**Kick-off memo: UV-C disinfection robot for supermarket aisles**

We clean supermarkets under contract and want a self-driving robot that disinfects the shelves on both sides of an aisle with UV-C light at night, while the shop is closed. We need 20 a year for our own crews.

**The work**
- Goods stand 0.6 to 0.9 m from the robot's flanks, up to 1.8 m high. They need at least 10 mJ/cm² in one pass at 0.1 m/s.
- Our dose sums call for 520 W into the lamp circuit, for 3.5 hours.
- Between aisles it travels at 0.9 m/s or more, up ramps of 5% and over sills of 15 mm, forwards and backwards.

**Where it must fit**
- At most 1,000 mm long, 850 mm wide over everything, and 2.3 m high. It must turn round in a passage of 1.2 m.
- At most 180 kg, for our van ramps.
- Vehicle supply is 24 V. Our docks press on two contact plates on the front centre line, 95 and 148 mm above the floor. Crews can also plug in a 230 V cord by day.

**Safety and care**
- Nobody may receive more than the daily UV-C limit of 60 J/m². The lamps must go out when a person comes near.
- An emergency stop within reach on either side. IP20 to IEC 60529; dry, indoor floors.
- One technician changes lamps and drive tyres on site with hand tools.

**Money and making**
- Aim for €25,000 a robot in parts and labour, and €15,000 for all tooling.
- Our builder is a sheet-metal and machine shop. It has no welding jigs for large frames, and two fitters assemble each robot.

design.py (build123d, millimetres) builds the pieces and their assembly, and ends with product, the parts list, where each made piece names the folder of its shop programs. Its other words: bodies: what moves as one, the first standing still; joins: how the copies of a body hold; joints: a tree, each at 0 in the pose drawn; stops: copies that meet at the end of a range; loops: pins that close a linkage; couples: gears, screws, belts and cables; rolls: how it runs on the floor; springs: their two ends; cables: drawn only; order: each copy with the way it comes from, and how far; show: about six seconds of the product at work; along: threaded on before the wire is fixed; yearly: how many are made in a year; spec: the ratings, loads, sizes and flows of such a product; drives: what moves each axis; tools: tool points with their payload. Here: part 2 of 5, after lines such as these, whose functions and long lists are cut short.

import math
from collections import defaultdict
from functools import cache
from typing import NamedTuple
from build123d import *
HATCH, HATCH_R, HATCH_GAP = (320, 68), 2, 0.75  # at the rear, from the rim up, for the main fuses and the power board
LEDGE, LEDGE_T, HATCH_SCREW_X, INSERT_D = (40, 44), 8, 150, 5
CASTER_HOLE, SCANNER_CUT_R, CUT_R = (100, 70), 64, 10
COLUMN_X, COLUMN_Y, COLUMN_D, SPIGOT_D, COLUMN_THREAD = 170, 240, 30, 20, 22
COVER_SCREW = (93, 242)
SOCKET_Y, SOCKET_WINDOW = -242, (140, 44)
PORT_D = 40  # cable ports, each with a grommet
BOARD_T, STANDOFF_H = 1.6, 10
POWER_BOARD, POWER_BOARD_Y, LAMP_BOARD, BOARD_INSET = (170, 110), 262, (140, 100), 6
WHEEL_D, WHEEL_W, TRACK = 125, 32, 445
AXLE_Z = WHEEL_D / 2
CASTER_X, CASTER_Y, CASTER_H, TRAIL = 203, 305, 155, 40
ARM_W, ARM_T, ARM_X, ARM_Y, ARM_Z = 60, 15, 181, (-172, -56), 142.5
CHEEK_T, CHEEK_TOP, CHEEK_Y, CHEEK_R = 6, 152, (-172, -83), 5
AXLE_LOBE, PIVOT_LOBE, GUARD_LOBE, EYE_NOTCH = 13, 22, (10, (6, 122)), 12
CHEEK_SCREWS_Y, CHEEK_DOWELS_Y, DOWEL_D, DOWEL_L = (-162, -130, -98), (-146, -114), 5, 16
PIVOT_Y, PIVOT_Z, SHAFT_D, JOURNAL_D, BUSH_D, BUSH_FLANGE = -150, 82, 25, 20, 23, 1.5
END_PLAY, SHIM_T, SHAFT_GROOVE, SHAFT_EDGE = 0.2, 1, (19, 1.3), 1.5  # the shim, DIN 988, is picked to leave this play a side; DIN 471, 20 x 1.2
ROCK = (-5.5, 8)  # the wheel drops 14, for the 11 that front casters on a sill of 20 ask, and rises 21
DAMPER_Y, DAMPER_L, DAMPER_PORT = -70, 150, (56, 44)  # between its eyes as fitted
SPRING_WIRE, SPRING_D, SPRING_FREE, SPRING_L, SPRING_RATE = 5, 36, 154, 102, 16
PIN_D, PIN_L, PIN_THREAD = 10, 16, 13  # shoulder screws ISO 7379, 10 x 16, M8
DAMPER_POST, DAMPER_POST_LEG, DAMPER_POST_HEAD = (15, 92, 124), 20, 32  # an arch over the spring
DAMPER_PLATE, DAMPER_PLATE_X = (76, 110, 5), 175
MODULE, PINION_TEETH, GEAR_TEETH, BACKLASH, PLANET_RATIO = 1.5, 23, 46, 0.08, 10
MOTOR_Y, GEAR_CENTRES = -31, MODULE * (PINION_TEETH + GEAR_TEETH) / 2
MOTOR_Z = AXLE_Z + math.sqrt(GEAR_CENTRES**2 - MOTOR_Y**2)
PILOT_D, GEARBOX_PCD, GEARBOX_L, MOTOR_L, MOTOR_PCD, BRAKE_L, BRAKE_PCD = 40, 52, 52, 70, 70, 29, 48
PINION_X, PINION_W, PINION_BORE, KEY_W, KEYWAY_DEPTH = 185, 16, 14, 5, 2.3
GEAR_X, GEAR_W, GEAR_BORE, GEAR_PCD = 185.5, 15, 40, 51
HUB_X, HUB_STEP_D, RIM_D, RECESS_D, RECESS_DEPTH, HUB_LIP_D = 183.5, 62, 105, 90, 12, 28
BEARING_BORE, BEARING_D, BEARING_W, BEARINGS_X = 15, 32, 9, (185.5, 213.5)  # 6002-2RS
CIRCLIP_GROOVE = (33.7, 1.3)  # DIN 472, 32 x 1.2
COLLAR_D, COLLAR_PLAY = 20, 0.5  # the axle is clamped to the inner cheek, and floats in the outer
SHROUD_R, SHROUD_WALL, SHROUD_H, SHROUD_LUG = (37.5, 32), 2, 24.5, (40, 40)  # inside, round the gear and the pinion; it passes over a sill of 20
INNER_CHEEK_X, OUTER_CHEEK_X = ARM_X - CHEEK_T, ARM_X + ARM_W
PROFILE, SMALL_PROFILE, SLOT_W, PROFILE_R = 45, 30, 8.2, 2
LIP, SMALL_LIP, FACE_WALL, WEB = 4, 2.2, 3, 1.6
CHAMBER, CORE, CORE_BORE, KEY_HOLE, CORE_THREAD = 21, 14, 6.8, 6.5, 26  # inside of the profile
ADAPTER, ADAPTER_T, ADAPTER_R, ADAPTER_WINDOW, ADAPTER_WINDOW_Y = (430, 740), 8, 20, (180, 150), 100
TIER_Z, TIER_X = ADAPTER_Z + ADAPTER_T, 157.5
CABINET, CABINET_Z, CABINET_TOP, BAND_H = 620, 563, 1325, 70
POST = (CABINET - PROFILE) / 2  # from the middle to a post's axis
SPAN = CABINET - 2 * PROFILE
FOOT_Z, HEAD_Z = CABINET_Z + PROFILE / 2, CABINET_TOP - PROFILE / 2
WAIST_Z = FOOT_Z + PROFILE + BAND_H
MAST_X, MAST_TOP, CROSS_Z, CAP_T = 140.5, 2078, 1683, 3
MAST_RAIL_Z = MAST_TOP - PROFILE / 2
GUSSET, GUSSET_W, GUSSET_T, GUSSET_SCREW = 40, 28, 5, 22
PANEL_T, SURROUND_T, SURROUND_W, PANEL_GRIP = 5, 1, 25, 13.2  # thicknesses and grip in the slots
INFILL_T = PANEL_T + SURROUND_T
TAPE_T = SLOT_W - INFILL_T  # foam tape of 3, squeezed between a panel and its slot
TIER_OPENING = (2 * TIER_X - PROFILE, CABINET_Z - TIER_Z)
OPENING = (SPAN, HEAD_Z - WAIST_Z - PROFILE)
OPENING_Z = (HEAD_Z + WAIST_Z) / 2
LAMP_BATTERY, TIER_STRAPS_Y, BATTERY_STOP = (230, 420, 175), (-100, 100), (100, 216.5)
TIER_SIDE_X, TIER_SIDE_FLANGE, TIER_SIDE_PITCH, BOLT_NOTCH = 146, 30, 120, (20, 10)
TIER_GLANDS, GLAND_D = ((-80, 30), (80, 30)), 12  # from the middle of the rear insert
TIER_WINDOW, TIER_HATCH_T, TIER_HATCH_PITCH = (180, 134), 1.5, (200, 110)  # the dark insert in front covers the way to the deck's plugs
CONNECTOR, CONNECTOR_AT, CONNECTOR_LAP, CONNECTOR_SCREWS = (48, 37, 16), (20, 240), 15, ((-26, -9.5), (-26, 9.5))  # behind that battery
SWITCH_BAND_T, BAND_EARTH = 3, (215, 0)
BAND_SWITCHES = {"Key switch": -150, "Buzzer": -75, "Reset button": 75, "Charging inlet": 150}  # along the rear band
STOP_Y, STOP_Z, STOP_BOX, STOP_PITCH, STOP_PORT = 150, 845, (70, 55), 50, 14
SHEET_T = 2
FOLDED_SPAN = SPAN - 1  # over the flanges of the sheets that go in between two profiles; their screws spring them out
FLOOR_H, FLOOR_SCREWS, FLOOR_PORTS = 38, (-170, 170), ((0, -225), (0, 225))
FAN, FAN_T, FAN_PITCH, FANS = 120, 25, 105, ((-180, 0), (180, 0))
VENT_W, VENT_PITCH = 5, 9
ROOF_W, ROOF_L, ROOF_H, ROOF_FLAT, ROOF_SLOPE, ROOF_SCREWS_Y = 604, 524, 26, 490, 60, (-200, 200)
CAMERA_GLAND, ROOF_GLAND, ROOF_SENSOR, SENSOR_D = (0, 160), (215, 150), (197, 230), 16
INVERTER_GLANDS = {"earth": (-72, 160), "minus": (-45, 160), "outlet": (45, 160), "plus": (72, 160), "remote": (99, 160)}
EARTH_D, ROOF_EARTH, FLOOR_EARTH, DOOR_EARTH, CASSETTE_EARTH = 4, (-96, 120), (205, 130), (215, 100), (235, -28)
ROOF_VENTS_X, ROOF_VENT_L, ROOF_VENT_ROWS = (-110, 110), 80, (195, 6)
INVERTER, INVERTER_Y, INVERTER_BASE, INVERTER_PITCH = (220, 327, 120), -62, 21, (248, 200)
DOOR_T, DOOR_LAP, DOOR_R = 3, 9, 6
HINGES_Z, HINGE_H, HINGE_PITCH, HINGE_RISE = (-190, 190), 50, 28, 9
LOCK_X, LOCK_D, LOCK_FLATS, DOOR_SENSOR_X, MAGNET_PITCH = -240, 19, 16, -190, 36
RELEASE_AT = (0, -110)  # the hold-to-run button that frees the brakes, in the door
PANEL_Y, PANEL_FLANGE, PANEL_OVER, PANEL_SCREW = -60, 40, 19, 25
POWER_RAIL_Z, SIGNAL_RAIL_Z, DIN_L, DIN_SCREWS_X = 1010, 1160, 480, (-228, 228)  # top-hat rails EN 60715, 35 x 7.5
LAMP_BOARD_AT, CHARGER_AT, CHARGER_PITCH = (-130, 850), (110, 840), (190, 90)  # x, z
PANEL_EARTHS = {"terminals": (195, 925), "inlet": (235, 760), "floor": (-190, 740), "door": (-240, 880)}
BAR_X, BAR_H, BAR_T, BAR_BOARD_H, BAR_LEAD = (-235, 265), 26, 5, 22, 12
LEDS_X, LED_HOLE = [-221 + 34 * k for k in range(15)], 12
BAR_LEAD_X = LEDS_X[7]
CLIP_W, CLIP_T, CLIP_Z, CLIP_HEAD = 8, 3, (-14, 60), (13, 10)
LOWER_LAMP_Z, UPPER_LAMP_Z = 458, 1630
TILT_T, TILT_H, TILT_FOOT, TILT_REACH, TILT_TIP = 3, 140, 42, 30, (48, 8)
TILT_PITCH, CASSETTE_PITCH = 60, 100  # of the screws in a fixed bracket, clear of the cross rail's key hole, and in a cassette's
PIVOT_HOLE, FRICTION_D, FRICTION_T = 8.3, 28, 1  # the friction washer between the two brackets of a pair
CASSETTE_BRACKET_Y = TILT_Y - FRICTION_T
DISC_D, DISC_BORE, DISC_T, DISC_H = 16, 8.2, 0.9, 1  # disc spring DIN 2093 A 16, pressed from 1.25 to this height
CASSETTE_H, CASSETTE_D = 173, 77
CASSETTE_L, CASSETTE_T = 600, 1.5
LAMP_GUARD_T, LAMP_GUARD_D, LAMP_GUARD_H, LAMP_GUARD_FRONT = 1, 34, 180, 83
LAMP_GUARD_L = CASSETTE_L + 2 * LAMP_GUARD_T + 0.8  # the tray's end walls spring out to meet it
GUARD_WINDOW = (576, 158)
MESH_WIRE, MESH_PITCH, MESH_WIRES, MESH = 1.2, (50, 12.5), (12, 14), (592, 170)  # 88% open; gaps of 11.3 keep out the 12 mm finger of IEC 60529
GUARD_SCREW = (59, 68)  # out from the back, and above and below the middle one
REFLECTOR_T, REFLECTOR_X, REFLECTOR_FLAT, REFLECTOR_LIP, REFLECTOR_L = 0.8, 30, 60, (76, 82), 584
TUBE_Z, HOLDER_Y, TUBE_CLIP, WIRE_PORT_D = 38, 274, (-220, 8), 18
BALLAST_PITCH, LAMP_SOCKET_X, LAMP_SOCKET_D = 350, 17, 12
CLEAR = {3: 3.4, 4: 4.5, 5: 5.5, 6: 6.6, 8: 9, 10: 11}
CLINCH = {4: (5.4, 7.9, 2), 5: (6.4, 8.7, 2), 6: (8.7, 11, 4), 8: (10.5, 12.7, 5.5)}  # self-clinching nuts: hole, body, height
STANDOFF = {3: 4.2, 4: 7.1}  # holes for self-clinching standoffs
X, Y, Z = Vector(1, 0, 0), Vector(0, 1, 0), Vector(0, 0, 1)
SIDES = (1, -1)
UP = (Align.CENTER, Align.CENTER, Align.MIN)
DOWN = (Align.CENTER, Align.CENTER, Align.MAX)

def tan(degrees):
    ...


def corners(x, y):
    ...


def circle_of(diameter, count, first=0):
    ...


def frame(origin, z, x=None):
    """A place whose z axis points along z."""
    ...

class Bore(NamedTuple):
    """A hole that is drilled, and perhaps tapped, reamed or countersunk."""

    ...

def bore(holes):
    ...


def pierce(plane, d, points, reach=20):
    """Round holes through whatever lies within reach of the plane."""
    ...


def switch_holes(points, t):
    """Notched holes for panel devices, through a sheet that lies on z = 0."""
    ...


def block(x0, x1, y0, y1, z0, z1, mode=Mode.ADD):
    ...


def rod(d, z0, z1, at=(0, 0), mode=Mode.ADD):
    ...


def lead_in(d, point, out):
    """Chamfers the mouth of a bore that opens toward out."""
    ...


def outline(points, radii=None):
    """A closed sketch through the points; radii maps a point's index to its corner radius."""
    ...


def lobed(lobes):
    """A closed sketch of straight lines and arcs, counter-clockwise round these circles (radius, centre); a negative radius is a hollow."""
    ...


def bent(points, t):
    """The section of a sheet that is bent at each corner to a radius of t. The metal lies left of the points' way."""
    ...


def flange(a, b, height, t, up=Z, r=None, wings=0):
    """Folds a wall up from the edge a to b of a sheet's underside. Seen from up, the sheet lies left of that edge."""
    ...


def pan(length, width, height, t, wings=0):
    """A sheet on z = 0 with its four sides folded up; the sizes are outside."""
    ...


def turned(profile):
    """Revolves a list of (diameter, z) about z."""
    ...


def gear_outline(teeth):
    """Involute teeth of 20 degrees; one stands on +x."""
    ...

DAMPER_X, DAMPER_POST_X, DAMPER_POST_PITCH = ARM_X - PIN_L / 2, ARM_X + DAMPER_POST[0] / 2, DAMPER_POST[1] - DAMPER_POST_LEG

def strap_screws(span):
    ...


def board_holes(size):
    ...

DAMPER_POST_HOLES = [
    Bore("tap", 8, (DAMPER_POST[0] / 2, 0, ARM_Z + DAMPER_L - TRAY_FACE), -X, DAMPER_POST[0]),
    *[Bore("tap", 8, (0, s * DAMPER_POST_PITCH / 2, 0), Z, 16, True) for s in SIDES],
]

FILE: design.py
@cache
def damper_arch():
    t, w, h = DAMPER_POST
    inside, under = w / 2 - DAMPER_POST_LEG, h - DAMPER_POST_HEAD
    arch = [(-w / 2, 0), (-inside, 0), (-inside, under), (inside, under), (inside, 0), (w / 2, 0), (w / 2, h), (-w / 2, h)]
    with BuildPart() as post:
        extrude(Plane.YZ * outline(arch, {2: 8, 3: 8, 6: 25, 7: 25}), amount=t / 2, both=True)
    return post.part


@cache
def make_damper_post():
    with BuildPart() as post:
        add(damper_arch())
        bore(DAMPER_POST_HOLES)
    return post.part


@cache
def make_damper_plate():
    """Under the tray, it spreads the damper post's pull toward the bay wall and the tray's side."""
    w, length, t = DAMPER_PLATE
    with BuildPart() as plate:
        with BuildSketch():
            with Locations((DAMPER_PLATE_X, 0)):
                RectangleRounded(w, length, 6)
            with Locations((DAMPER_X, 0)):
                SlotOverall(*DAMPER_PORT, rotation=90, mode=Mode.SUBTRACT)
        extrude(amount=t)
        pierce(Plane.XY, CLEAR[8], [(DAMPER_POST_X, s * DAMPER_POST_PITCH / 2) for s in SIDES])
    return plate.part


# The cheek is drawn flat: its x is the robot's y, its y the height.
GEARBOX_SCREWS = circle_of(GEARBOX_PCD, 4, 45)
CHEEK_SEATS = [(BEARING_BORE, (0, AXLE_Z)), (BUSH_D, (PIVOT_Y, PIVOT_Z)), (PILOT_D, (MOTOR_Y, MOTOR_Z)), *[(DOWEL_D, (y, ARM_Z)) for y in CHEEK_DOWELS_Y]]
CHEEK_SCREWS = [(CLEAR[6], (y, ARM_Z)) for y in CHEEK_SCREWS_Y] + [(CLEAR[5], (MOTOR_Y + a, MOTOR_Z + b)) for a, b in GEARBOX_SCREWS]
SHROUD_SCREWS = [(SHROUD_LUG[0], s * SHROUD_LUG[1]) for s in SIDES]  # from the axle, along and across the line to the pinion
CHEEK_THREADS = [Bore("tap", 4, tuple(Vector(*p).rotate(Axis.Z, math.degrees(math.acos(MOTOR_Y / GEAR_CENTRES))) + (0, AXLE_Z, CHEEK_T)), -Z, CHEEK_T) for p in SHROUD_SCREWS]


@cache
def cheek_plate():
    top = [(CHEEK_R, (y, CHEEK_TOP - CHEEK_R)) for y in (CHEEK_Y[1] - CHEEK_R, CHEEK_Y[0] + CHEEK_R)]
    lobes = [(AXLE_LOBE, (0, AXLE_Z)), GUARD_LOBE, (-EYE_NOTCH, (DAMPER_Y, ARM_Z)), *top, (PIVOT_LOBE, (PIVOT_Y, PIVOT_Z))]
    with BuildPart() as cheek:
        extrude(lobed(lobes), amount=CHEEK_T, dir=Z)
        for d, point in CHEEK_SEATS + CHEEK_SCREWS:
            pierce(Plane.XY, d, [point])
    return cheek.part


@cache
def make_carrier_cheek():
    with BuildPart() as cheek:
        add(cheek_plate())
        bore(CHEEK_THREADS)
        for d, point in CHEEK_SEATS:
            lead_in(d, (*point, CHEEK_T), Z)
            lead_in(d, (*point, 0), -Z)
    return cheek.part


# Hub, tyre, axle, sleeves and gears are drawn about z, which for all but the sleeves is the distance from the robot's middle.
TREAD_X = (TRACK / 2 - WHEEL_W / 2, TRACK / 2 + WHEEL_W / 2)
RECESS_X, GEAR_FACE, CIRCLIP_X = TREAD_X[1] - RECESS_DEPTH, GEAR_X + GEAR_W, BEARINGS_X[1] + BEARING_W
HUB_SPIGOT, BEARING_SEAT = GEAR_BORE - 0.06, BEARING_D - 0.02  # a slip fit in the gear; N7 for the bearings
HUB_OUTSIDE = [(HUB_SPIGOT - 1, HUB_X), (HUB_SPIGOT, HUB_X + 0.5), (HUB_SPIGOT, GEAR_FACE), (HUB_STEP_D, GEAR_FACE), (HUB_STEP_D, TREAD_X[0]), (RIM_D - 1, TREAD_X[0]), (RIM_D, TREAD_X[0] + 0.5), (RIM_D, TREAD_X[1])]
HUB_INSIDE = [(RECESS_D + 2, TREAD_X[1]), (RECESS_D, TREAD_X[1] - 1), (RECESS_D, RECESS_X), (BEARING_SEAT + 1, RECESS_X), (BEARING_SEAT, RECESS_X - 0.5), (BEARING_SEAT, BEARINGS_X[0]), (HUB_LIP_D, BEARINGS_X[0]), (HUB_LIP_D, HUB_X)]
GEAR_SCREWS = circle_of(GEAR_PCD, 4, 45)
HUB_HOLES = [Bore("drill", CLEAR[5], (*p, RECESS_X), -Z, RECESS_X - GEAR_FACE) for p in GEAR_SCREWS]
GEAR_HOLES = [Bore("tap", 5, (*p, GEAR_FACE), -Z, GEAR_W) for p in GEAR_SCREWS]
TREAD_EDGE = 3
TYRE_PROFILE = [(WHEEL_D - 2 * TREAD_EDGE, TREAD_X[0]), (WHEEL_D, TREAD_X[0] + TREAD_EDGE), (WHEEL_D, TREAD_X[1] - TREAD_EDGE), (WHEEL_D - 2 * TREAD_EDGE, TREAD_X[1])]
TYRE_BORE = RIM_D + 0.1  # bond line
AXLE_X, AXLE_D = (INNER_CHEEK_X + 0.5, OUTER_CHEEK_X + CHEEK_T), BEARING_BORE - 0.01
COLLAR_END = OUTER_CHEEK_X - COLLAR_PLAY
AXLE_PROFILE = [(AXLE_D - 1, AXLE_X[0]), (AXLE_D, AXLE_X[0] + 0.5), (AXLE_D, CIRCLIP_X), (COLLAR_D, CIRCLIP_X), (COLLAR_D, COLLAR_END), (AXLE_D, COLLAR_END), (AXLE_D, AXLE_X[1] - 0.5), (AXLE_D - 1, AXLE_X[1])]
AXLE_HOLES = [Bore("tap", 8, (0, 0, AXLE_X[0]), Z, 18, True)]
SLEEVE_BORE = BEARING_BORE + 0.25
BEARING_SLEEVE_L, CHEEK_SLEEVE_L = BEARINGS_X[1] - BEARINGS_X[0] - BEARING_W, BEARINGS_X[0] - ARM_X


@cache
def make_wheel_hub():
    with BuildPart() as hub:
        turned(HUB_OUTSIDE + HUB_INSIDE)
        rod(CIRCLIP_GROOVE[0], CIRCLIP_X, CIRCLIP_X + CIRCLIP_GROOVE[1], mode=Mode.SUBTRACT)
        bore(HUB_HOLES)
    return hub.part


@cache
def make_tyre():
    with BuildPart() as tyre:
        turned([(TYRE_BORE, TREAD_X[0]), *TYRE_PROFILE, (TYRE_BORE, TREAD_X[1])])
    return tyre.part


@cache
def make_wheel_axle():
    with BuildPart() as axle:
        turned([(0, AXLE_X[0]), *AXLE_PROFILE, (0, AXLE_X[1])])
        bore(AXLE_HOLES)
    return axle.part


def ring(outer, inner, length):
    with BuildPart() as part:
        Cylinder(outer / 2, length, align=UP)
        Cylinder(inner / 2, length, align=UP, mode=Mode.SUBTRACT)
    return part.part


@cache
def make_bearing_sleeve():
    return ring(COLLAR_D, SLEEVE_BORE, BEARING_SLEEVE_L)


@cache
def make_cheek_sleeve():
    return ring(COLLAR_D, SLEEVE_BORE, CHEEK_SLEEVE_L)


@cache
def make_wheel_gear():
    with BuildPart() as gear:
        extrude(Plane.XY.offset(GEAR_X) * gear_outline(GEAR_TEETH), amount=GEAR_W, dir=Z)
        rod(GEAR_BORE, GEAR_X, GEAR_FACE, mode=Mode.SUBTRACT)
        lead_in(GEAR_BORE, (0, 0, GEAR_FACE), Z)
        bore(GEAR_HOLES)
    return gear.part


@cache
def make_pinion():
    with BuildPart() as pinion:
        extrude(Plane.XY.offset(PINION_X) * gear_outline(PINION_TEETH), amount=PINION_W, dir=Z)
        rod(PINION_BORE, PINION_X, PINION_X + PINION_W, mode=Mode.SUBTRACT)
        lead_in(PINION_BORE, (0, 0, PINION_X), -Z)
        block(0, PINION_BORE / 2 + KEYWAY_DEPTH, -KEY_W / 2, KEY_W / 2, PINION_X, PINION_X + PINION_W, Mode.SUBTRACT)  # DIN 6885
    return pinion.part


@cache
def make_gear_guard():
    """It stands on the inner cheek, with the pinion toward +x; the wheel closes its open side."""
    (gear, pinion), centre, top = SHROUD_R, (GEAR_CENTRES, 0), ARM_X + SHROUD_H
    with BuildPart() as guard:
        rod(2 * (gear + SHROUD_WALL), ARM_X, top)
        rod(2 * (pinion + SHROUD_WALL), ARM_X, top, centre)
        for x, y in SHROUD_SCREWS:
            rod(12, ARM_X, ARM_X + SHROUD_WALL, (x, y))
            block(x - 6, x + 6, 0, y, ARM_X, ARM_X + SHROUD_WALL)
        rod(2 * gear, ARM_X + 1.5, top, mode=Mode.SUBTRACT)
        rod(2 * pinion, ARM_X, top - SHROUD_WALL, centre, Mode.SUBTRACT)
        pierce(Plane.XY, COLLAR_D + 1, [(0, 0)], top)
        pierce(Plane.XY, 12, [centre], top)  # for the pinion's screw
        pierce(Plane.XY, CLEAR[4], SHROUD_SCREWS, top)
    return guard.part


# ---------------------------------------------------------------- slotted profiles
def profile_section(size):
    """The outline and the hollows of a profile, as lists of points. The 45 has a smooth face toward -y; the 30 has four slots."""
    large = size == PROFILE
    h, slot, core, side = size / 2, SLOT_W / 2, CORE / 2 if large else 6, CHAMBER / 2 if large else 8.3
    lip, skin, web = h - (LIP if large else SMALL_LIP), h - WEB, 0.9 * WEB
    chamber = lambda top: (wall := [(side, top), (side, side + web), (core - web, core)]) + [(-x, y) for x, y in wall[::-1]]
    groove = [(slot, h), (slot, lip), *chamber(lip), (-slot, lip), (-slot, h)]
    cell = [(side + WEB, side + WEB), (skin, side + WEB), (skin, skin), (side + WEB, skin)]
    turn = lambda points, k: turn([(-y, x) for x, y in points], k - 1) if k else points
    edge = [p for k in range(4) for p in turn([(h, h)] + ([] if large and k == 2 else groove), k)]
    return edge, [turn(cell, k) for k in range(4)] + [turn(chamber(h - FACE_WALL), 2)] if large else []


def end_threads(length, ends=(0, 1)):
    return [Bore("tap", 8, (0, 0, end * length), Z * (1 - 2 * end), CORE_THREAD, True) for end in ends]


def key_holes(places, ways=(X, Y)):
    """Holes through which a key reaches the central screw of the profile that butts here."""
    return [Bore("drill", KEY_HOLE, tuple(way * (PROFILE / 2) + Z * z), -way, PROFILE) for z in places for way in ways]


def profile(length, holes, size=PROFILE):
    edge, hollows = profile_section(size)
    with BuildPart() as bar:
        with BuildSketch():
            add(outline(edge))
            RectangleRounded(size, size, PROFILE_R, mode=Mode.INTERSECT)
            for hollow in hollows:
                add(outline(hollow), mode=Mode.SUBTRACT)
            Circle(CORE_BORE / 2, mode=Mode.SUBTRACT)
        extrude(amount=length)
        bore(holes)
    return bar.part


TIER_POST_L, CABINET_POST_L, MAST_POST_L = CABINET_Z - TIER_Z, CABINET_TOP - CABINET_Z, MAST_TOP - CABINET_TOP
CROSS_RAIL_L = 2 * MAST_X - PROFILE
TIER_POST_HOLES = end_threads(TIER_POST_L)
CABINET_POST_HOLES = key_holes([z - CABINET_Z for z in (FOOT_Z, WAIST_Z, HEAD_Z)])
MAST_POST_HOLES = end_threads(MAST_POST_L, [0]) + key_holes([CROSS_Z - CABINET_TOP]) + key_holes([MAST_RAIL_Z - CABINET_TOP], [Y])
RAIL_HOLES = end_threads(SPAN)
FOOT_RAIL_HOLES = RAIL_HOLES + key_holes([SPAN / 2 + s * TIER_X for s in SIDES], [X])
SIDE_HEAD_RAIL_HOLES = [
    *RAIL_HOLES,
    *[Bore("drill", 2.3, (0, -PROFILE / 2, SPAN / 2 + s * MAST_X), Y, FACE_WALL) for s in SIDES],
    Bore("drill", BAR_LEAD, (0, -PROFILE / 2, SPAN / 2 + BAR_LEAD_X), Y, PROFILE),
]
HEAD_RAIL_HOLES = SIDE_HEAD_RAIL_HOLES + key_holes([SPAN / 2 + s * MAST_X for s in SIDES], [X])
CROSS_RAIL_HOLES = end_threads(CROSS_RAIL_L)


@cache
def make_tier_post():
    return profile(TIER_POST_L, TIER_POST_HOLES)


@cache
def make_cabinet_post():
    return profile(CABINET_POST_L, CABINET_POST_HOLES)


@cache
def make_mast_post():
    return profile(MAST_POST_L, MAST_POST_HOLES)


@cache
def make_rail():
    return profile(SPAN, RAIL_HOLES)


@cache
def make_foot_rail():
    return profile(SPAN, FOOT_RAIL_HOLES)


@cache
def make_head_rail():
    return profile(SPAN, HEAD_RAIL_HOLES)


@cache
def make_side_head_rail():
    return profile(SPAN, SIDE_HEAD_RAIL_HOLES)


@cache
def make_cross_rail():
    return profile(CROSS_RAIL_L, CROSS_RAIL_HOLES, SMALL_PROFILE)


# ---------------------------------------------------------------- plates and panels of the module
TIER_STRAP_SCREWS = [(x, y) for x, _ in strap_screws(LAMP_BATTERY[0]) for y in TIER_STRAPS_Y]
ADAPTER_HOLES = [
    *[Bore("sink", 8, (*p, 0), Z, ADAPTER_T) for p in corners(TIER_X, POST)],
    *[Bore("tap", 6, (*p, ADAPTER_T), -Z, ADAPTER_T) for p in TIER_STRAP_SCREWS + corners(*BATTERY_STOP)],
    *[Bore("tap", 4, (CONNECTOR_AT[0] - x, CONNECTOR_AT[1] + y, ADAPTER_T), -Z, ADAPTER_T) for x, y in CONNECTOR_SCREWS],
]


@cache
def make_adapter_plate():
    with BuildPart() as plate:
        with BuildSketch():
            RectangleRounded(*ADAPTER, ADAPTER_R)
            with Locations((0, SOCKET_Y)):
                RectangleRounded(*SOCKET_WINDOW, CUT_R, mode=Mode.SUBTRACT)
            with Locations((0, -ADAPTER_WINDOW_Y), (0, ADAPTER_WINDOW_Y)):
                RectangleRounded(*ADAPTER_WINDOW, ADAPTER_R, mode=Mode.SUBTRACT)
        extrude(amount=ADAPTER_T)
        pierce(Plane.XY, CLEAR[10], corners(COLUMN_X, COLUMN_Y))
        pierce(Plane.XY, 14, corners(*COVER_SCREW))  # room for the cover screws' heads
        bore(ADAPTER_HOLES)
    return plate.part


def infill(opening, t, standing=False, window=False, holes=()):
    """A sheet that reaches into the slots round an opening, about whose middle it is drawn. A standing one ends on the adapter plate."""
    w, h = opening
    with BuildPart() as sheet:
        with BuildSketch():
            with Locations((0, PANEL_GRIP / 2 * standing)):
                RectangleRounded(w + 2 * PANEL_GRIP, h + PANEL_GRIP * (2 - standing), 2)
            if window:
                RectangleRounded(w - 2 * SURROUND_W, h - 2 * SURROUND_W, 2, mode=Mode.SUBTRACT)
        extrude(amount=t)
        for d, points in holes:
            pierce(Plane.XY, d, points)
    return sheet.part


STOP_AT = (STOP_Y, STOP_Z - OPENING_Z)
STOP_SCREWS = [(s * STOP_PITCH / 2, 0) for s in SIDES]


@cache
def make_surround():
    return infill(OPENING, SURROUND_T, window=True)


@cache
def make_front_panel():
    return infill(OPENING, PANEL_T)


@cache
def make_side_panel():
    return infill(OPENING, PANEL_T, holes=[(STOP_PORT, [STOP_AT]), (CLEAR[5], [(STOP_AT[0] + x, STOP_AT[1]) for x, _ in STOP_SCREWS])])


@cache
def make_band():
    return infill((SPAN, BAND_H), INFILL_T)


@cache
def make_switch_band():
    """An earthed metal plate, as it carries the mains inlet."""
    with BuildPart() as band:
        add(infill((SPAN, BAND_H), SWITCH_BAND_T, holes=[(EARTH_D, [BAND_EARTH])]))
        switch_holes([(x, 0) for x in BAND_SWITCHES.values()], SWITCH_BAND_T)
    return band.part


@cache
def make_tier_surround():
    return infill(TIER_OPENING, SURROUND_T, standing=True, window=True)


TIER_HATCH_SCREWS = corners(TIER_HATCH_PITCH[0] / 2, TIER_HATCH_PITCH[1] / 2)
TIER_INSERT_HOLES = [Bore("drill", INSERT_D, (*p, PANEL_T), -Z, PANEL_T) for p in TIER_HATCH_SCREWS]


@cache
def make_tier_insert():
    with BuildPart() as insert:
        add(infill(TIER_OPENING, PANEL_T, standing=True))
        with BuildSketch():
            RectangleRounded(*TIER_WINDOW, CUT_R)
        extrude(amount=PANEL_T, mode=Mode.SUBTRACT)
        bore(TIER_INSERT_HOLES)
    return insert.part


@cache
def make_tier_hatch():
    """It fills the grey surround's window."""
    with BuildPart() as hatch:
        with BuildSketch():
            RectangleRounded(*(size - 2 * (SURROUND_W + HATCH_GAP) for size in TIER_OPENING), HATCH_R)
        extrude(amount=TIER_HATCH_T)
        pierce(Plane.XY, CLEAR[4], TIER_HATCH_SCREWS)
    return hatch.part


@cache
def make_gland_insert():
    return infill(TIER_OPENING, PANEL_T, standing=True, holes=[(GLAND_D + 0.3, TIER_GLANDS)])


TIER_SIDE_SCREWS = [(s * TIER_SIDE_PITCH / 2, TIER_X - TIER_SIDE_X) for s in SIDES]  # up from its middle, and out from its back


@cache
def make_tier_side():
    """It is screwed between two posts, and comes off for the lamp battery."""
    x, h, (notch, rise) = FOLDED_SPAN / 2, TIER_OPENING[1] / 2 - 1, BOLT_NOTCH
    with BuildPart() as side:
        extrude(Plane.XZ * bent([(-x, TIER_SIDE_FLANGE), (-x, 0), (x, 0), (x, TIER_SIDE_FLANGE)], SHEET_T), amount=h, both=True)
        for s in SIDES:
            block(s * COLUMN_Y - notch / 2, s * COLUMN_Y + notch / 2, -h, rise - h, 0, SHEET_T, Mode.SUBTRACT)  # passes over the deck's bolts
        pierce(Plane.YZ, CLEAR[6], TIER_SIDE_SCREWS, SPAN)
    return side.part


FAN_SCREWS = corners(FAN_PITCH / 2, FAN_PITCH / 2)


@cache
def make_cabinet_floor():
    with BuildPart() as floor:
        pan(FOLDED_SPAN, FOLDED_SPAN, FLOOR_H, SHEET_T)
        for plane in (Plane.XZ, Plane.YZ):
            pierce(plane, CLEAR[6], [(u, PROFILE / 2) for u in FLOOR_SCREWS], SPAN)
        pierce(Plane.XY, PORT_D, FLOOR_PORTS)
        pierce(Plane.XY, EARTH_D, [FLOOR_EARTH])
        pierce(Plane.XY, CLEAR[5], [(x + a, y + b) for x, y in FANS for a, b in FAN_SCREWS])
        with BuildSketch():
            for x, y in FANS:
                for row in range(-5, 6):
                    with Locations((x, y + row * VENT_PITCH)):
                        SlotOverall(2 * round(math.sqrt((FAN / 2 - 4) ** 2 - (row * VENT_PITCH) ** 2)), VENT_W)
        extrude(amount=SHEET_T, mode=Mode.SUBTRACT)
    return floor.part


ROOF_GLANDS = [*[(s * ROOF_GLAND[0], ROOF_GLAND[1]) for s in SIDES], *INVERTER_GLANDS.values(), CAMERA_GLAND]
INVERTER_SCREWS = [(x, INVERTER_Y + y) for x, y in corners(INVERTER_PITCH[0] / 2, INVERTER_PITCH[1] / 2)]

@cache
def make_roof():
    """Its origin lies on the cabinet's top."""
    top, foot = ROOF_FLAT / 2, ROOF_FLAT / 2 + (ROOF_H - SHEET_T) / tan(ROOF_SLOPE)
    edge, lid = ROOF_L / 2 - 2 * SHEET_T, Plane.XY.offset(ROOF_H)
    way = [(ROOF_W / 2, SHEET_T), (foot, SHEET_T), (top, ROOF_H), (-top, ROOF_H), (-foot, SHEET_T), (-ROOF_W / 2, SHEET_T)]
    with BuildPart() as roof:
        extrude(Plane.XZ * bent(way, SHEET_T), amount=edge, both=True)
        for s in SIDES:
            flange((-s * (top - 6), s * edge, ROOF_H), (s * (top - 6), s * edge, ROOF_H), ROOF_H - 1, SHEET_T, up=-Z)
        pierce(Plane.XY, CLEAR[6], [(s * POST, y) for s in SIDES for y in ROOF_SCREWS_Y])
        pierce(lid, CLINCH[5][0], INVERTER_SCREWS)
        pierce(lid, EARTH_D, [ROOF_EARTH])
        pierce(lid, GLAND_D + 0.3, ROOF_GLANDS)
        pierce(lid, SENSOR_D + 0.3, corners(*ROOF_SENSOR))
        with BuildSketch(lid):
            with Locations(*[(x, ROOF_VENT_ROWS[0] + k * VENT_PITCH) for x in ROOF_VENTS_X for k in range(ROOF_VENT_ROWS[1])]):
                SlotOverall(ROOF_VENT_L, VENT_W)
        extrude(amount=-SHEET_T, mode=Mode.SUBTRACT)
    return roof.part


# The door is drawn flat about the opening's middle, with the robot's x; its y points down and its z to the rear.
HINGE_X = SPAN / 2 + DOOR_LAP + 1.5
DOOR_LEAF_X = SPAN / 2 - 9
HINGE_SCREWS_Z = [z + s * HINGE_PITCH / 2 for z in HINGES_Z for s in SIDES]
MAGNET_DROP = 11
MAGNET_SCREWS = [(DOOR_SENSOR_X + s * MAGNET_PITCH / 2, MAGNET_DROP - OPENING[1] / 2) for s in SIDES]


def double_d(d, flats, z0, z1, at=(0, 0), mode=Mode.ADD):
    with BuildSketch(Plane.XY.offset(z0)) as sketch:
        with Locations(at):
            Circle(d / 2)
            Rectangle(2 * d, flats, mode=Mode.INTERSECT)
    extrude(sketch.sketch, amount=z1 - z0, mode=mode)


@cache
def make_door():
    with BuildPart() as door:
        with BuildSketch():
            RectangleRounded(OPENING[0] + 2 * DOOR_LAP, OPENING[1] + 2 * DOOR_LAP, DOOR_R)
        extrude(amount=DOOR_T)
        double_d(LOCK_D + 0.3, LOCK_FLATS + 0.3, 0, DOOR_T, (LOCK_X, 0), Mode.SUBTRACT)
        pierce(Plane.XY, CLINCH[6][0], [(DOOR_LEAF_X, z) for z in HINGE_SCREWS_Z])
        pierce(Plane.XY, CLEAR[4], MAGNET_SCREWS)
        pierce(Plane.XY, EARTH_D, [DOOR_EARTH])
        switch_holes([RELEASE_AT], DOOR_T)
    return door.part


# The electrical panel is drawn as seen from the door: its y is the height.
CHARGER_SCREWS = [(CHARGER_AT[0] + x, CHARGER_AT[1] + y) for x, y in corners(CHARGER_PITCH[0] / 2, CHARGER_PITCH[1] / 2)]
DIN_SCREWS = [(x, z) for z in (POWER_RAIL_Z, SIGNAL_RAIL_Z) for x in DIN_SCREWS_X]
LAMP_BOARD_POSTS = [(LAMP_BOARD_AT[0] + x, LAMP_BOARD_AT[1] + y) for x, y in board_holes(LAMP_BOARD)]
PANEL_PORTS = [(0, 750), (0, 1262)]


@cache
def make_electrical_panel():
    x, low, high = FOLDED_SPAN / 2, WAIST_Z - PANEL_OVER, HEAD_Z + PANEL_OVER
    with BuildPart() as panel:
        extrude(Plane.XZ.offset(-low) * bent([(-x, PANEL_FLANGE), (-x, 0), (x, 0), (x, PANEL_FLANGE)], SHEET_T), amount=high - low, dir=Y)
        pierce(Plane.YZ, CLEAR[6], [(z, PANEL_SCREW) for z in (WAIST_Z, HEAD_Z)], SPAN)
        pierce(Plane.XY, CLINCH[5][0], CHARGER_SCREWS + DIN_SCREWS)
        pierce(Plane.XY, EARTH_D, PANEL_EARTHS.values())
        pierce(Plane.XY, STANDOFF[3], LAMP_BOARD_POSTS)
        pierce(Plane.XY, PORT_D, PANEL_PORTS)
    return panel.part


# ---------------------------------------------------------------- light bars
BAR_SCREWS = [(s * MAST_X, 0) for s in SIDES]
MASK_HOLES = [Bore("drill", CLEAR[3], (*p, BAR_T), -Z, BAR_T) for p in BAR_SCREWS]


@cache
def make_light_board():
    with BuildPart() as board:
        block(*BAR_X, -BAR_BOARD_H / 2, BAR_BOARD_H / 2, 0, BOARD_T)
        pierce(Plane.XY, 3.2, BAR_SCREWS)
    return board.part


@cache
def make_light_mask():
    with BuildPart() as mask:
        with BuildSketch():
            with Locations((sum(BAR_X) / 2, 0)):
                RectangleRounded(BAR_X[1] - BAR_X[0] + 4, BAR_H, 3)
        extrude(amount=BAR_T)
        pierce(Plane.XY, LED_HOLE, [(x, 0) for x in LEDS_X])
        bore(MASK_HOLES)
    return mask.part


@cache
def make_bar_clip():
    """It lies over the light bar and stands up against the mast post."""
    over, step, (low, high) = BOARD_T + BAR_T, BAR_H / 2 + 1, CLIP_Z
    with BuildPart() as clip:
        section = [(low, over), (step, over), (step, 0), (high, 0), (high, CLIP_T), (step + 2 * CLIP_T, CLIP_T), (step + CLIP_T, over + CLIP_T), (low, over + CLIP_T)]
        extrude(Plane.YZ * outline(section), amount=CLIP_W / 2, both=True)
        with BuildSketch():
            with Locations((0, high - CLIP_HEAD[1] / 2)):
                RectangleRounded(*CLIP_HEAD, 3)
        extrude(amount=2 * CLIP_T)
        pierce(Plane.XY, CLEAR[3], [(0, 0)])
    return clip.part


# ---------------------------------------------------------------- lamp cassettes
# A cassette is drawn on its back: x runs to the rear along the tubes, and the light leaves toward z.
TILT_SCREWS, CASSETTE_SCREWS = ([(PROFILE / 2, s * pitch / 2) for s in SIDES] for pitch in (TILT_PITCH, CASSETTE_PITCH))
CASSETTE_NUTS = corners(CASSETTE_BRACKET_Y - PROFILE / 2, CASSETTE_PITCH / 2)
HOLDER_POSTS = [(HOLDER_Y, s * TUBE_Z) for s in SIDES]
CLIP_POSTS = [(TUBE_CLIP[0], s * TUBE_CLIP[1]) for s in SIDES]
BALLAST_SCREWS = [(s * BALLAST_PITCH / 2, s * 9) for s in SIDES]
GUARD_SCREWS = [(s * GUARD_SCREW[1], GUARD_SCREW[0]) for s in (-1, 0, 1)]
REFLECTOR_PORT = (HOLDER_Y - 14, 0)


def tilt_bracket(hole, foot_holes):
    h, (reach, tip) = TILT_H / 2, TILT_TIP
    with BuildPart() as bracket:
        extrude(Plane.XZ * bent([(0, reach), (0, 0), (TILT_FOOT, 0)], TILT_T), amount=h, both=True)
        ear = [(-h, -1), (h, -1), (h, 4 * TILT_T), (tip, reach), (-tip, reach), (-h, 4 * TILT_T)]
        extrude(Plane.YZ * outline(ear, {3: 10, 4: 10}), amount=TILT_FOOT, mode=Mode.INTERSECT)
        pierce(Plane.XY, CLEAR[6], foot_holes)
        pierce(Plane.YZ, hole, [(0, TILT_REACH)])
    return bracket.part


@cache
def make_tilt_bracket():
    """On the mast, a key reaches the cross rail's central screw through one of its two outer holes."""
    return tilt_bracket(PIVOT_HOLE, TILT_SCREWS + [(PROFILE / 2, s * (CROSS_Z - UPPER_LAMP_Z)) for s in SIDES])


@cache
def make_cassette_bracket():
    return tilt_bracket(CLINCH[8][0], CASSETTE_SCREWS)


@cache
def make_cassette_tray():
    with BuildPart() as tray:
        pan(CASSETTE_L, CASSETTE_H, CASSETTE_D, CASSETTE_T, wings=CASSETTE_T - 0.3)
        pierce(Plane.XY, CLINCH[6][0], CASSETTE_NUTS)
        pierce(Plane.XY, STANDOFF[4], HOLDER_POSTS + CLIP_POSTS)
        pierce(Plane.XY, EARTH_D, [*BALLAST_SCREWS, CASSETTE_EARTH])
        pierce(Plane.YZ, CLINCH[4][0], GUARD_SCREWS, CASSETTE_L)
        pierce(Plane.YZ.offset(CASSETTE_L / 2), LAMP_SOCKET_D + 0.3, [(0, LAMP_SOCKET_X)])
    return tray.part


@cache
def make_lamp_guard():
    """The frame of the wire mesh, drawn on its face."""
    with BuildPart() as guard:
        pan(LAMP_GUARD_L, LAMP_GUARD_H, LAMP_GUARD_D, LAMP_GUARD_T, wings=LAMP_GUARD_T - 0.3)
        with BuildSketch():
            RectangleRounded(*GUARD_WINDOW, 5)
        extrude(amount=LAMP_GUARD_T, mode=Mode.SUBTRACT)
        pierce(Plane.YZ, CLEAR[4], [(y, LAMP_GUARD_FRONT - z) for y, z in GUARD_SCREWS], CASSETTE_L)
    return guard.part


@cache
def make_guard_mesh():
    """The long wires lie on z = 0; the cross wires are welded 0.2 into them."""
    (length, height), r = MESH, MESH_WIRE / 2
    with BuildPart() as mesh:
        with BuildSketch(Plane.YZ):
            with Locations((0, r)):
                with GridLocations(MESH_PITCH[1], 0, MESH_WIRES[1], 1):
                    Circle(r)
        extrude(amount=length / 2, both=True)
        with BuildSketch(Plane.XZ):
            with Locations((0, 3 * r - 0.2)):
                with GridLocations(MESH_PITCH[0], 0, MESH_WIRES[0], 1):
                    Circle(r)
        extrude(amount=height / 2, both=True)
    return mesh.part


@cache
def make_reflector():
    rise, half = REFLECTOR_LIP[0] - REFLECTOR_X, REFLECTOR_LIP[1]
    with BuildPart() as reflector:
        extrude(Plane.YZ * bent([(-half, rise), (-REFLECTOR_FLAT, 0), (REFLECTOR_FLAT, 0), (half, rise)], REFLECTOR_T), amount=REFLECTOR_L / 2, both=True)
        pierce(Plane.XY, CLEAR[4], HOLDER_POSTS + CLIP_POSTS)
        pierce(Plane.XY, WIRE_PORT_D, [REFLECTOR_PORT])
    return reflector.part


# ---------------------------------------------------------------- standard parts
CAP_HEAD = {3: (5.5, 2.5), 4: (7, 3), 5: (8.5, 4), 6: (10, 5), 8: (13, 6), 10: (16, 8)}  # diameter, key
BUTTON_HEAD = {3: (5.7, 1.65, 2), 4: (7.6, 2.2, 2.5), 5: (9.5, 2.75, 3), 6: (10.5, 3.3, 4), 8: (14, 4.4, 5), 10: (17.5, 5.5, 6)}  # diameter, height, key


def hexagon(flats, z0, z1, mode=Mode.ADD):
    with BuildSketch(Plane.XY.offset(z0)) as sketch:
        RegularPolygon(flats / 2, 6, major_radius=False)
    extrude(sketch.sketch, amount=z1 - z0, mode=mode)


def shank(d, length):
    return [(0, -length), (d - 1, -length), (d, 0.5 - length), (d, 0)]


@cache
def make_cap_screw(d, length):
    head, key = CAP_HEAD[d]
    with BuildPart() as screw:
        turned([*shank(d, length), (head, 0), (head, d), (0, d)])
        hexagon(key, 0.45 * d, d, Mode.SUBTRACT)
    return screw.part


@cache
def make_button_screw(d, length):
    head, height, key = BUTTON_HEAD[d]
    with BuildPart() as screw:
        turned([*shank(d, length), (head, 0), (head, 0.2 * height), (0.8 * head, 0.65 * height), (0.45 * head, height), (0, height)])
        hexagon(key, 0.35 * height, height, Mode.SUBTRACT)
    return screw.part


@cache
def make_countersunk_screw(d, length):
    with BuildPart() as screw:
        turned([*shank(d, length)[:3], (d, -0.62 * d), (2.24 * d, 0), (0, 0)])
        hexagon(BUTTON_HEAD[d][2], -0.45 * d, 0, Mode.SUBTRACT)
    return screw.part


@cache
def make_hexagon_screw(d, length):
    with BuildPart() as screw:
        turned([*shank(d, length), (0, 0)])
        hexagon(1.6 * d, 0, 0.64 * d)
    return screw.part


@cache
def make_tapping_screw(d, length):
    with BuildPart() as screw:
        turned([(0, -length), (0.2 * d, -length), (d, 0.8 * d - length), (d, 0), (1.89 * d, 0), (1.89 * d, 0.48 * d), (1.28 * d, 0.82 * d), (0, 0.82 * d)])
        for long, short in ((0.45 * d, 0.1 * d), (0.1 * d, 0.45 * d)):
            block(-long, long, -short, short, 0.35 * d, d, Mode.SUBTRACT)
    return screw.part


@cache
def make_shoulder_screw():
    with BuildPart() as screw:
        turned([*shank(8, PIN_THREAD), (PIN_D, 0), (PIN_D, PIN_L), (16, PIN_L), (16, PIN_L + 7), (0, PIN_L + 7)])
        hexagon(5, PIN_L + 2.8, PIN_L + 7, Mode.SUBTRACT)
    return screw.part


@cache
def make_disc_spring():
    """Its outer rim stands on z = 0."""
    with BuildPart() as disc:
        turned([(DISC_D, 0), (DISC_D, DISC_T), (DISC_BORE + 2, DISC_H), (DISC_BORE, DISC_H), (DISC_BORE, DISC_H - DISC_T), (DISC_D - 2, 0)])
    return disc.part


@cache
def make_nut(d, flats, height, collar=0):
    with BuildPart() as nut:
        hexagon(flats, 0, height)
        if collar:
            rod(0.92 * flats, height, height + collar)
        rod(d, 0, height + collar, mode=Mode.SUBTRACT)
    return nut.part


@cache
def make_ring(outer, inner, length):
    return ring(outer, inner, length)


@cache
def make_clinch_nut(d):
    hole, body, height = CLINCH[d]
    with BuildPart() as nut:
        turned([(d, -0.9), (hole, -0.9), (hole, 0), (body, 0), (body, height), (d, height)])
    return nut.part


@cache
def make_insert(length):
    with BuildPart() as insert:
        turned([(4, -length), (INSERT_D, -length), (INSERT_D, 0), (4, 0)])
    return insert.part


@cache
def make_slot_nut():
    """For a slot of 8; its shoulders lie on z = 0 and the slot runs along x."""
    with BuildPart() as nut:
        extrude(Plane.YZ * outline([(-8, 0), (-8, -2.4), (-6.2, -4.2), (6.2, -4.2), (8, -2.4), (8, 0)]), amount=4.9, both=True)
        block(-3.9, 3.9, -3.9, 3.9, 0, 1.6)
        rod(6, -5, 2, mode=Mode.SUBTRACT)
    return nut.part


@cache
def make_sprung_slot_nut():
    """Its leaf, 2 higher when free, bears on the slot's floor and keeps it where it is put in an upright slot."""
    floor, t = LIP + CORE / 2 - PROFILE / 2, 0.3
    with BuildPart() as nut:
        add(make_slot_nut())
        leaf = outline([(3.6, -4), (4, -4), (12, floor + t), (15, floor + t), (15, floor), (11.9, floor)])
        extrude(Plane.XZ * leaf, amount=2.5, both=True)
    return nut.part


@cache
def make_dowel():
    with BuildPart() as dowel:
        Cylinder(DOWEL_D / 2, DOWEL_L, align=UP)
        chamfer(dowel.edges().filter_by(GeomType.CIRCLE), 0.5)
    return dowel.part


@cache
def make_hex_standoff():
    with BuildPart() as post:
        hexagon(5.5, 0, STANDOFF_H)
        rod(3, -6, 0)
        rod(3, STANDOFF_H - 7, STANDOFF_H, mode=Mode.SUBTRACT)
    return post.part


@cache
def make_grommet(hole, inside, t):
    with BuildPart() as grommet:
        turned([(inside, -t - 2), (hole + 4, -t - 2), (hole + 4, -t), (hole, -t), (hole, 0), (2 * hole - inside, 0), (2 * hole - inside, 2), (inside, 2)])
    return grommet.part


@cache
def make_edge_tape(opening, standing=False, t=INFILL_T):
    """Foam tape, folded round a panel's edge and its back, as the slots squeeze it."""
    w, h, out = opening[0] / 2, opening[1] / 2, PANEL_GRIP + TAPE_T
    with BuildPart() as tape:
        block(-w - out, w + out, -h if standing else -h - out, h + out, t - SLOT_W, t)
        block(-w - PANEL_GRIP, w + PANEL_GRIP, -h - PANEL_GRIP, h + PANEL_GRIP, 0, t, Mode.SUBTRACT)
        block(-w, w, -h, h, t - SLOT_W, 0, Mode.SUBTRACT)
    return tape.part


@cache
def make_gland():
    with BuildPart() as gland:
        hexagon(15, 0, 4)
        turned([(0, -11), (GLAND_D, -11), (GLAND_D, 6), (15, 6), (15, 16), (11, 21), (0, 21)])
        rod(7, -11, 21, mode=Mode.SUBTRACT)
    return gland.part


LUG_L, LUG_D, LUG_T = 20, 7, 1


@cache
def make_ring_terminal():
    with BuildPart() as lug:
        rod(9, 0, LUG_T)
        block(0, LUG_L / 2, -2.5, 2.5, 0, LUG_T)
        with Locations(frame((LUG_L, 0, LUG_D / 2 + 0.1), -X)):
            Cylinder(LUG_D / 2, LUG_L / 2 + 1, align=UP)
        rod(4.3, 0, LUG_T, mode=Mode.SUBTRACT)
    return lug.part


@cache
def make_stud():
    with BuildPart() as stud:
        turned([(0, 0), (EARTH_D, 0), (EARTH_D, 9.5), (EARTH_D - 0.9, 10), (0, 10)])
    return stud.part


@cache
def make_pad(d, height):
    with BuildPart() as pad:
        Cone(0.42 * d, d / 2, height, align=DOWN)
    return pad.part


@cache
def make_bush():
    with BuildPart() as bush:
        turned([(JOURNAL_D, -10), (BUSH_D - 0.5, -10), (BUSH_D, -9.4), (BUSH_D, 0), (30, 0), (30, BUSH_FLANGE), (JOURNAL_D, BUSH_FLANGE)])
    return bush.part


@cache
def make_circlip():
    with BuildPart() as clip:
        add(ring(CIRCLIP_GROOVE[0], 27.3, 1.2))
        block(-3.3, 3.3, -20, 0, 0, 2, Mode.SUBTRACT)
    return clip.part


@cache
def make_shaft_circlip():
    inner, back, lug, gap = SHAFT_GROOVE[0] / 2, 2.6, 4, 3.6
    with BuildPart() as clip:
        with BuildSketch():
            with Locations((0, 0.2 * back)):
                Circle(inner + 0.8 * back)
            Rectangle(gap + 2 * lug, inner + lug, align=(Align.CENTER, Align.MAX))
            Circle(inner + lug, mode=Mode.INTERSECT)
            Circle(inner, mode=Mode.SUBTRACT)
            Rectangle(gap, inner + lug, align=(Align.CENTER, Align.MAX), mode=Mode.SUBTRACT)
            with PolarLocations(inner + lug / 2, 2, -109, 76):
                Circle(1, mode=Mode.SUBTRACT)  # for the pliers
        extrude(amount=1.2)
    return clip.part


KEY_L, KEY_FLOOR, KEY_X = 12, PINION_BORE / 2 - 3, PINION_X + PINION_W / 2


def key_shape(width, mode):
    with BuildSketch(Plane.YZ.offset(KEY_FLOOR)) as sketch:
        with Locations((0, KEY_X)):
            SlotOverall(KEY_L, width, rotation=90)
    extrude(sketch.sketch, amount=KEY_W, mode=mode)


@cache
def make_key():
    with BuildPart() as key:
        key_shape(KEY_W, Mode.ADD)
    return key.part


@cache
def make_end_cap():
    with BuildPart() as cap:
        with BuildSketch():
            RectangleRounded(PROFILE, PROFILE, PROFILE_R)
        extrude(amount=CAP_T)
        chamfer(cap.edges().group_by(Axis.Z)[-1], 0.8)
        rod(CORE_BORE - 1, -12, 0)
        for z in (-4, -7.5, -11):  # barbs of 7.3, drawn as the core's bore bends them
            with Locations((0, 0, z)):
                Cone(CORE_BORE / 2 - 0.5, CORE_BORE / 2 + 0.04, 1.5, align=UP)
            rod(CORE_BORE + 0.08, z + 1.5, z + 2.5)
    return cap.part


@cache
def make_hole_plug():
    """It closes a key hole in a post's smooth face; its ribs are drawn as the hole bends them"""
    with BuildPart() as plug:
        turned([(0, -FACE_WALL), (KEY_HOLE - 1, -FACE_WALL), (KEY_HOLE + 0.08, 0.6 - FACE_WALL), (KEY_HOLE + 0.08, 0), (8, 0), (7, 0.5), (0, 0.6)])
    return plug.part


@cache
def make_gusset():
    with BuildPart() as gusset:
        side = outline([(0, 0), (GUSSET, 0), (GUSSET, GUSSET_T), (GUSSET_T, GUSSET), (0, GUSSET)])
        extrude(Plane.XZ * side, amount=GUSSET_W / 2, both=True)
        block(GUSSET_T, GUSSET, 3 - GUSSET_W / 2, GUSSET_W / 2 - 3, GUSSET_T, GUSSET, Mode.SUBTRACT)
        pierce(Plane.XY, CLEAR[6], [(GUSSET_SCREW, 0)], GUSSET_T)
        pierce(Plane.YZ, CLEAR[6], [(0, GUSSET_SCREW)], GUSSET_T)
    return gusset.part


# ---------------------------------------------------------------- bought units: casters and drives
FORK_GAP, FORK_T, CASTER_STEM = 36, 2.5, 12
CASTER_FLATS, RACE_Z = 24, (-15, -19)  # the stem's hexagon reaches below the bottom shell, for a spanner
CASTER_AXLE = Location((TRAIL, 0, AXLE_Z - CASTER_H), (90, 0, 0))


@cache
def make_caster_head():
    top, low = RACE_Z
    with BuildPart() as head:
        turned([(0, -3), (40, -3), (40, 0), (12, 0), (12, CASTER_STEM - 1), (10, CASTER_STEM), (0, CASTER_STEM)])
        hexagon(CASTER_FLATS, top, 0)
        turned([(0, low - 5), (21, low - 5), (21, low - 3), (16, low - 3), (16, low), (50, low), (50, top - 2), (46, top), (0, top)])
    return head.part


@cache
def make_caster_fork():
    top, low = RACE_Z[1] - 0.2, AXLE_Z - CASTER_H
    cheek = outline([(-17, top), (17, top), (TRAIL + 14, low - 12), (TRAIL - 8, low - 12)], {2: 9, 3: 9})
    with BuildPart() as fork:
        rod(50, top - FORK_T, top)
        block(-17, 17, -FORK_GAP / 2, FORK_GAP / 2, top - FORK_T, top)
        for s in SIDES:
            extrude(Plane.XZ.offset(s * FORK_GAP / 2) * cheek, amount=s * FORK_T)
        rod(16.2, top - FORK_T, top, mode=Mode.SUBTRACT)
        with Locations(CASTER_AXLE):
            Cylinder(4, FORK_GAP + 2 * FORK_T + 6)
    return fork.part


@cache
def make_caster_wheel():
    with BuildPart() as wheel:
        with Locations(CASTER_AXLE):
            Cylinder(WHEEL_D / 2, WHEEL_W)
            fillet(wheel.edges().filter_by(GeomType.CIRCLE), 10)
            Cylinder(46, WHEEL_W, mode=Mode.SUBTRACT)
            Cylinder(46, WHEEL_W - 6)
            Cylinder(42, WHEEL_W - 2)  # the thread guards, each with a raised rim
            Cylinder(38, WHEEL_W, mode=Mode.SUBTRACT)
            Cylinder(38, WHEEL_W - 4)
            Cylinder(10, FORK_GAP - 0.4)
            Cylinder(4.1, FORK_GAP, mode=Mode.SUBTRACT)
    return wheel.part


# A damper stands on z, with the rod's eye at the origin and both pins along x. Its spring sits between the rod's plate and a threaded
# collar on the tube, which sets the wheel's load; it comes preloaded, and its piston ends the carrier's travel both ways
PISTON_Z, PISTON_D, PISTON_H, DAMPER_TUBE_Z, DAMPER_D = 80, 18, 6, 55, 22
SPRING_Z, SPRING_BORE = 18, SPRING_D - 2 * SPRING_WIRE


def damper_travel(angle):
    """How far the damper closes when its carrier turns by this angle."""
    eye = Vector(0, DAMPER_Y - PIVOT_Y, ARM_Z - PIVOT_Z)
    return DAMPER_L - (eye + Z * DAMPER_L - eye.rotate(Axis.X, angle)).length


def damper_eye(z):
    with Locations(frame((0, 0, z), X)):
        Cylinder(PIN_D, PIN_L - 0.2)
        Cylinder(PIN_D / 2 + 0.05, PIN_L, mode=Mode.SUBTRACT)


@cache
def make_damper_tube():
    (out, back), seat, pilot = map(damper_travel, ROCK), SPRING_Z + SPRING_L, SPRING_BORE - 1
    collar = [(DAMPER_D, seat - 4), (pilot, seat - 4), (pilot, seat), (SPRING_D, seat), (SPRING_D, seat + 7), (DAMPER_D, seat + 7)]
    with BuildPart() as tube:
        turned([(0, DAMPER_TUBE_Z), (DAMPER_D, DAMPER_TUBE_Z), *collar, (DAMPER_D, seat + 10), (14, seat + 13), (14, DAMPER_L - 6), (0, DAMPER_L - 6)])
        rod(PISTON_D + 0.1, PISTON_Z + out, PISTON_Z + PISTON_H + back, mode=Mode.SUBTRACT)
        rod(PIN_D + 0.1, DAMPER_TUBE_Z, PISTON_Z, mode=Mode.SUBTRACT)
        damper_eye(DAMPER_L)
    return tube.part


@cache
def make_damper_rod():
    pilot = SPRING_BORE - 1
    plate = [(14, SPRING_Z - 3), (SPRING_D, SPRING_Z - 3), (SPRING_D, SPRING_Z), (pilot, SPRING_Z), (pilot, SPRING_Z + 4), (PIN_D, SPRING_Z + 4)]
    with BuildPart() as piston:
        turned([(0, 6), (14, 6), *plate, (PIN_D, PISTON_Z), (PISTON_D, PISTON_Z), (PISTON_D, PISTON_Z + PISTON_H), (0, PISTON_Z + PISTON_H)])
        damper_eye(0)
    return piston.part


@cache
def make_wheel_spring():
    return ring(SPRING_D, SPRING_BORE, SPRING_L)


# Like the wheel, the drive is drawn about z, the distance from the robot's middle
MOTOR_FACE = INNER_CHEEK_X - GEARBOX_L
MOTOR_BACK = MOTOR_FACE - MOTOR_L
BRAKE_BACK = MOTOR_BACK - BRAKE_L
ENCODER_BACK, MOTOR_FLANGE = BRAKE_BACK - 14, 7
MOTOR_PILOT, MOTOR_SHAFT = (50, 3), (14, 30)  # servo frame of 60, with four holes on 70
MOTOR_SCREWS, BRAKE_SCREWS = circle_of(MOTOR_PCD, 4, 45), circle_of(BRAKE_PCD, 3)
GEARBOX_THREADS = [Bore("tap", 5, (*p, INNER_CHEEK_X), -Z, 10) for p in GEARBOX_SCREWS] + [Bore("tap", 5, (*p, MOTOR_FACE), Z, 12) for p in MOTOR_SCREWS]
OUTPUT_THREADS = [Bore("tap", 5, (0, 0, PINION_X + PINION_W - 0.5), -Z, 13)]
MOTOR_THREADS = [Bore("tap", 3, (*p, MOTOR_BACK), Z, 9) for p in BRAKE_SCREWS]


def motor_flange(z0, z1):
    with BuildSketch(Plane.XY.offset(z0)) as sketch:
        RectangleRounded(62, 62, 5)
    extrude(sketch.sketch, amount=z1 - z0)


def motor_shaft(z0, z1, mode=Mode.SUBTRACT):
    """The rear shaft: 8 across, with two flats."""
    double_d(8, 7, z0, z1, mode=mode)


@cache
def make_gearbox_case():
    with BuildPart() as case:
        motor_flange(MOTOR_FACE, MOTOR_FACE + 12)
        rod(60, MOTOR_FACE, INNER_CHEEK_X)
        rod(PILOT_D - 0.03, INNER_CHEEK_X, INNER_CHEEK_X + 3)
        rod(44, MOTOR_FACE, INNER_CHEEK_X - 12, mode=Mode.SUBTRACT)
        rod(MOTOR_PILOT[0], MOTOR_FACE, MOTOR_FACE + MOTOR_PILOT[1] + 0.5, mode=Mode.SUBTRACT)
        rod(25.1, MOTOR_FACE, ARM_X, mode=Mode.SUBTRACT)
        bore(GEARBOX_THREADS)
    return case.part


@cache
def make_gearbox_output():
    back, carrier, nose, end = MOTOR_FACE + MOTOR_SHAFT[1] + 2, INNER_CHEEK_X - 12.2, INNER_CHEEK_X + 3, PINION_X + PINION_W - 0.5
    with BuildPart() as output:
        turned([(0, back), (43, back), (43, carrier), (25, carrier), (25, nose), (18, nose), (18, PINION_X), (PINION_BORE - 0.02, PINION_X), (PINION_BORE - 0.02, end), (0, end)])
        key_shape(KEY_W - 0.02, Mode.SUBTRACT)  # P9
        bore(OUTPUT_THREADS)
    return output.part


@cache
def make_gearbox_sun():
    with BuildPart() as sun:
        rod(26, MOTOR_FACE + 5, MOTOR_FACE + MOTOR_SHAFT[1] + 1.5)
        rod(MOTOR_SHAFT[0], MOTOR_FACE, MOTOR_FACE + MOTOR_SHAFT[1], mode=Mode.SUBTRACT)
    return sun.part


@cache
def make_motor_stator():
    with BuildPart() as stator:
        motor_flange(MOTOR_FACE - MOTOR_FLANGE, MOTOR_FACE)
        rod(60, MOTOR_BACK, MOTOR_FACE)
        rod(MOTOR_PILOT[0] - 0.04, MOTOR_FACE, MOTOR_FACE + MOTOR_PILOT[1])
        block(-38, -25, -9, 9, MOTOR_BACK + 10, MOTOR_BACK + 30)  # plug
        rod(31, MOTOR_BACK + 10, MOTOR_FACE - 10, mode=Mode.SUBTRACT)
        rod(8.1, MOTOR_BACK, MOTOR_FACE, mode=Mode.SUBTRACT)
        rod(MOTOR_SHAFT[0] + 0.1, MOTOR_FACE - 10, INNER_CHEEK_X, mode=Mode.SUBTRACT)
        pierce(Plane.XY.offset(MOTOR_FACE), CLEAR[5], MOTOR_SCREWS, MOTOR_FLANGE)
        bore(MOTOR_THREADS)
    return stator.part


@cache
def make_motor_rotor():
    with BuildPart() as rotor:
        rod(30, MOTOR_BACK + 10.2, MOTOR_FACE - 10.2)
        rod(MOTOR_SHAFT[0], MOTOR_FACE - 11, MOTOR_FACE + MOTOR_SHAFT[1])
        rod(8, ENCODER_BACK + 3, MOTOR_BACK + 11)
        for s in SIDES:
            block(-4, 4, s * 3.5, s * 5, ENCODER_BACK, MOTOR_BACK, Mode.SUBTRACT)
    return rotor.part


@cache
def make_brake_body():
    with BuildPart() as body:
        turned([(56, BRAKE_BACK), (56, MOTOR_BACK), (41, MOTOR_BACK), (41, MOTOR_BACK - 5.4), (15, MOTOR_BACK - 5.4), (15, BRAKE_BACK)])
        pierce(Plane.XY, 3.2, BRAKE_SCREWS, MOTOR_BACK)
    return body.part


@cache
def make_brake_disc():
    with BuildPart() as disc:
        rod(40, MOTOR_BACK - 5.2, MOTOR_BACK - 0.2)
        rod(14, MOTOR_BACK - 11, MOTOR_BACK - 0.2)
        motor_shaft(BRAKE_BACK, MOTOR_BACK)
    return disc.part


@cache
def make_encoder_body():
    with BuildPart() as body:
        turned([(0, ENCODER_BACK), (56, ENCODER_BACK), (56, BRAKE_BACK), (34, BRAKE_BACK), (34, ENCODER_BACK + 2), (0, ENCODER_BACK + 2)])
        pierce(Plane.XY, 3.2, BRAKE_SCREWS, MOTOR_BACK)
    return body.part
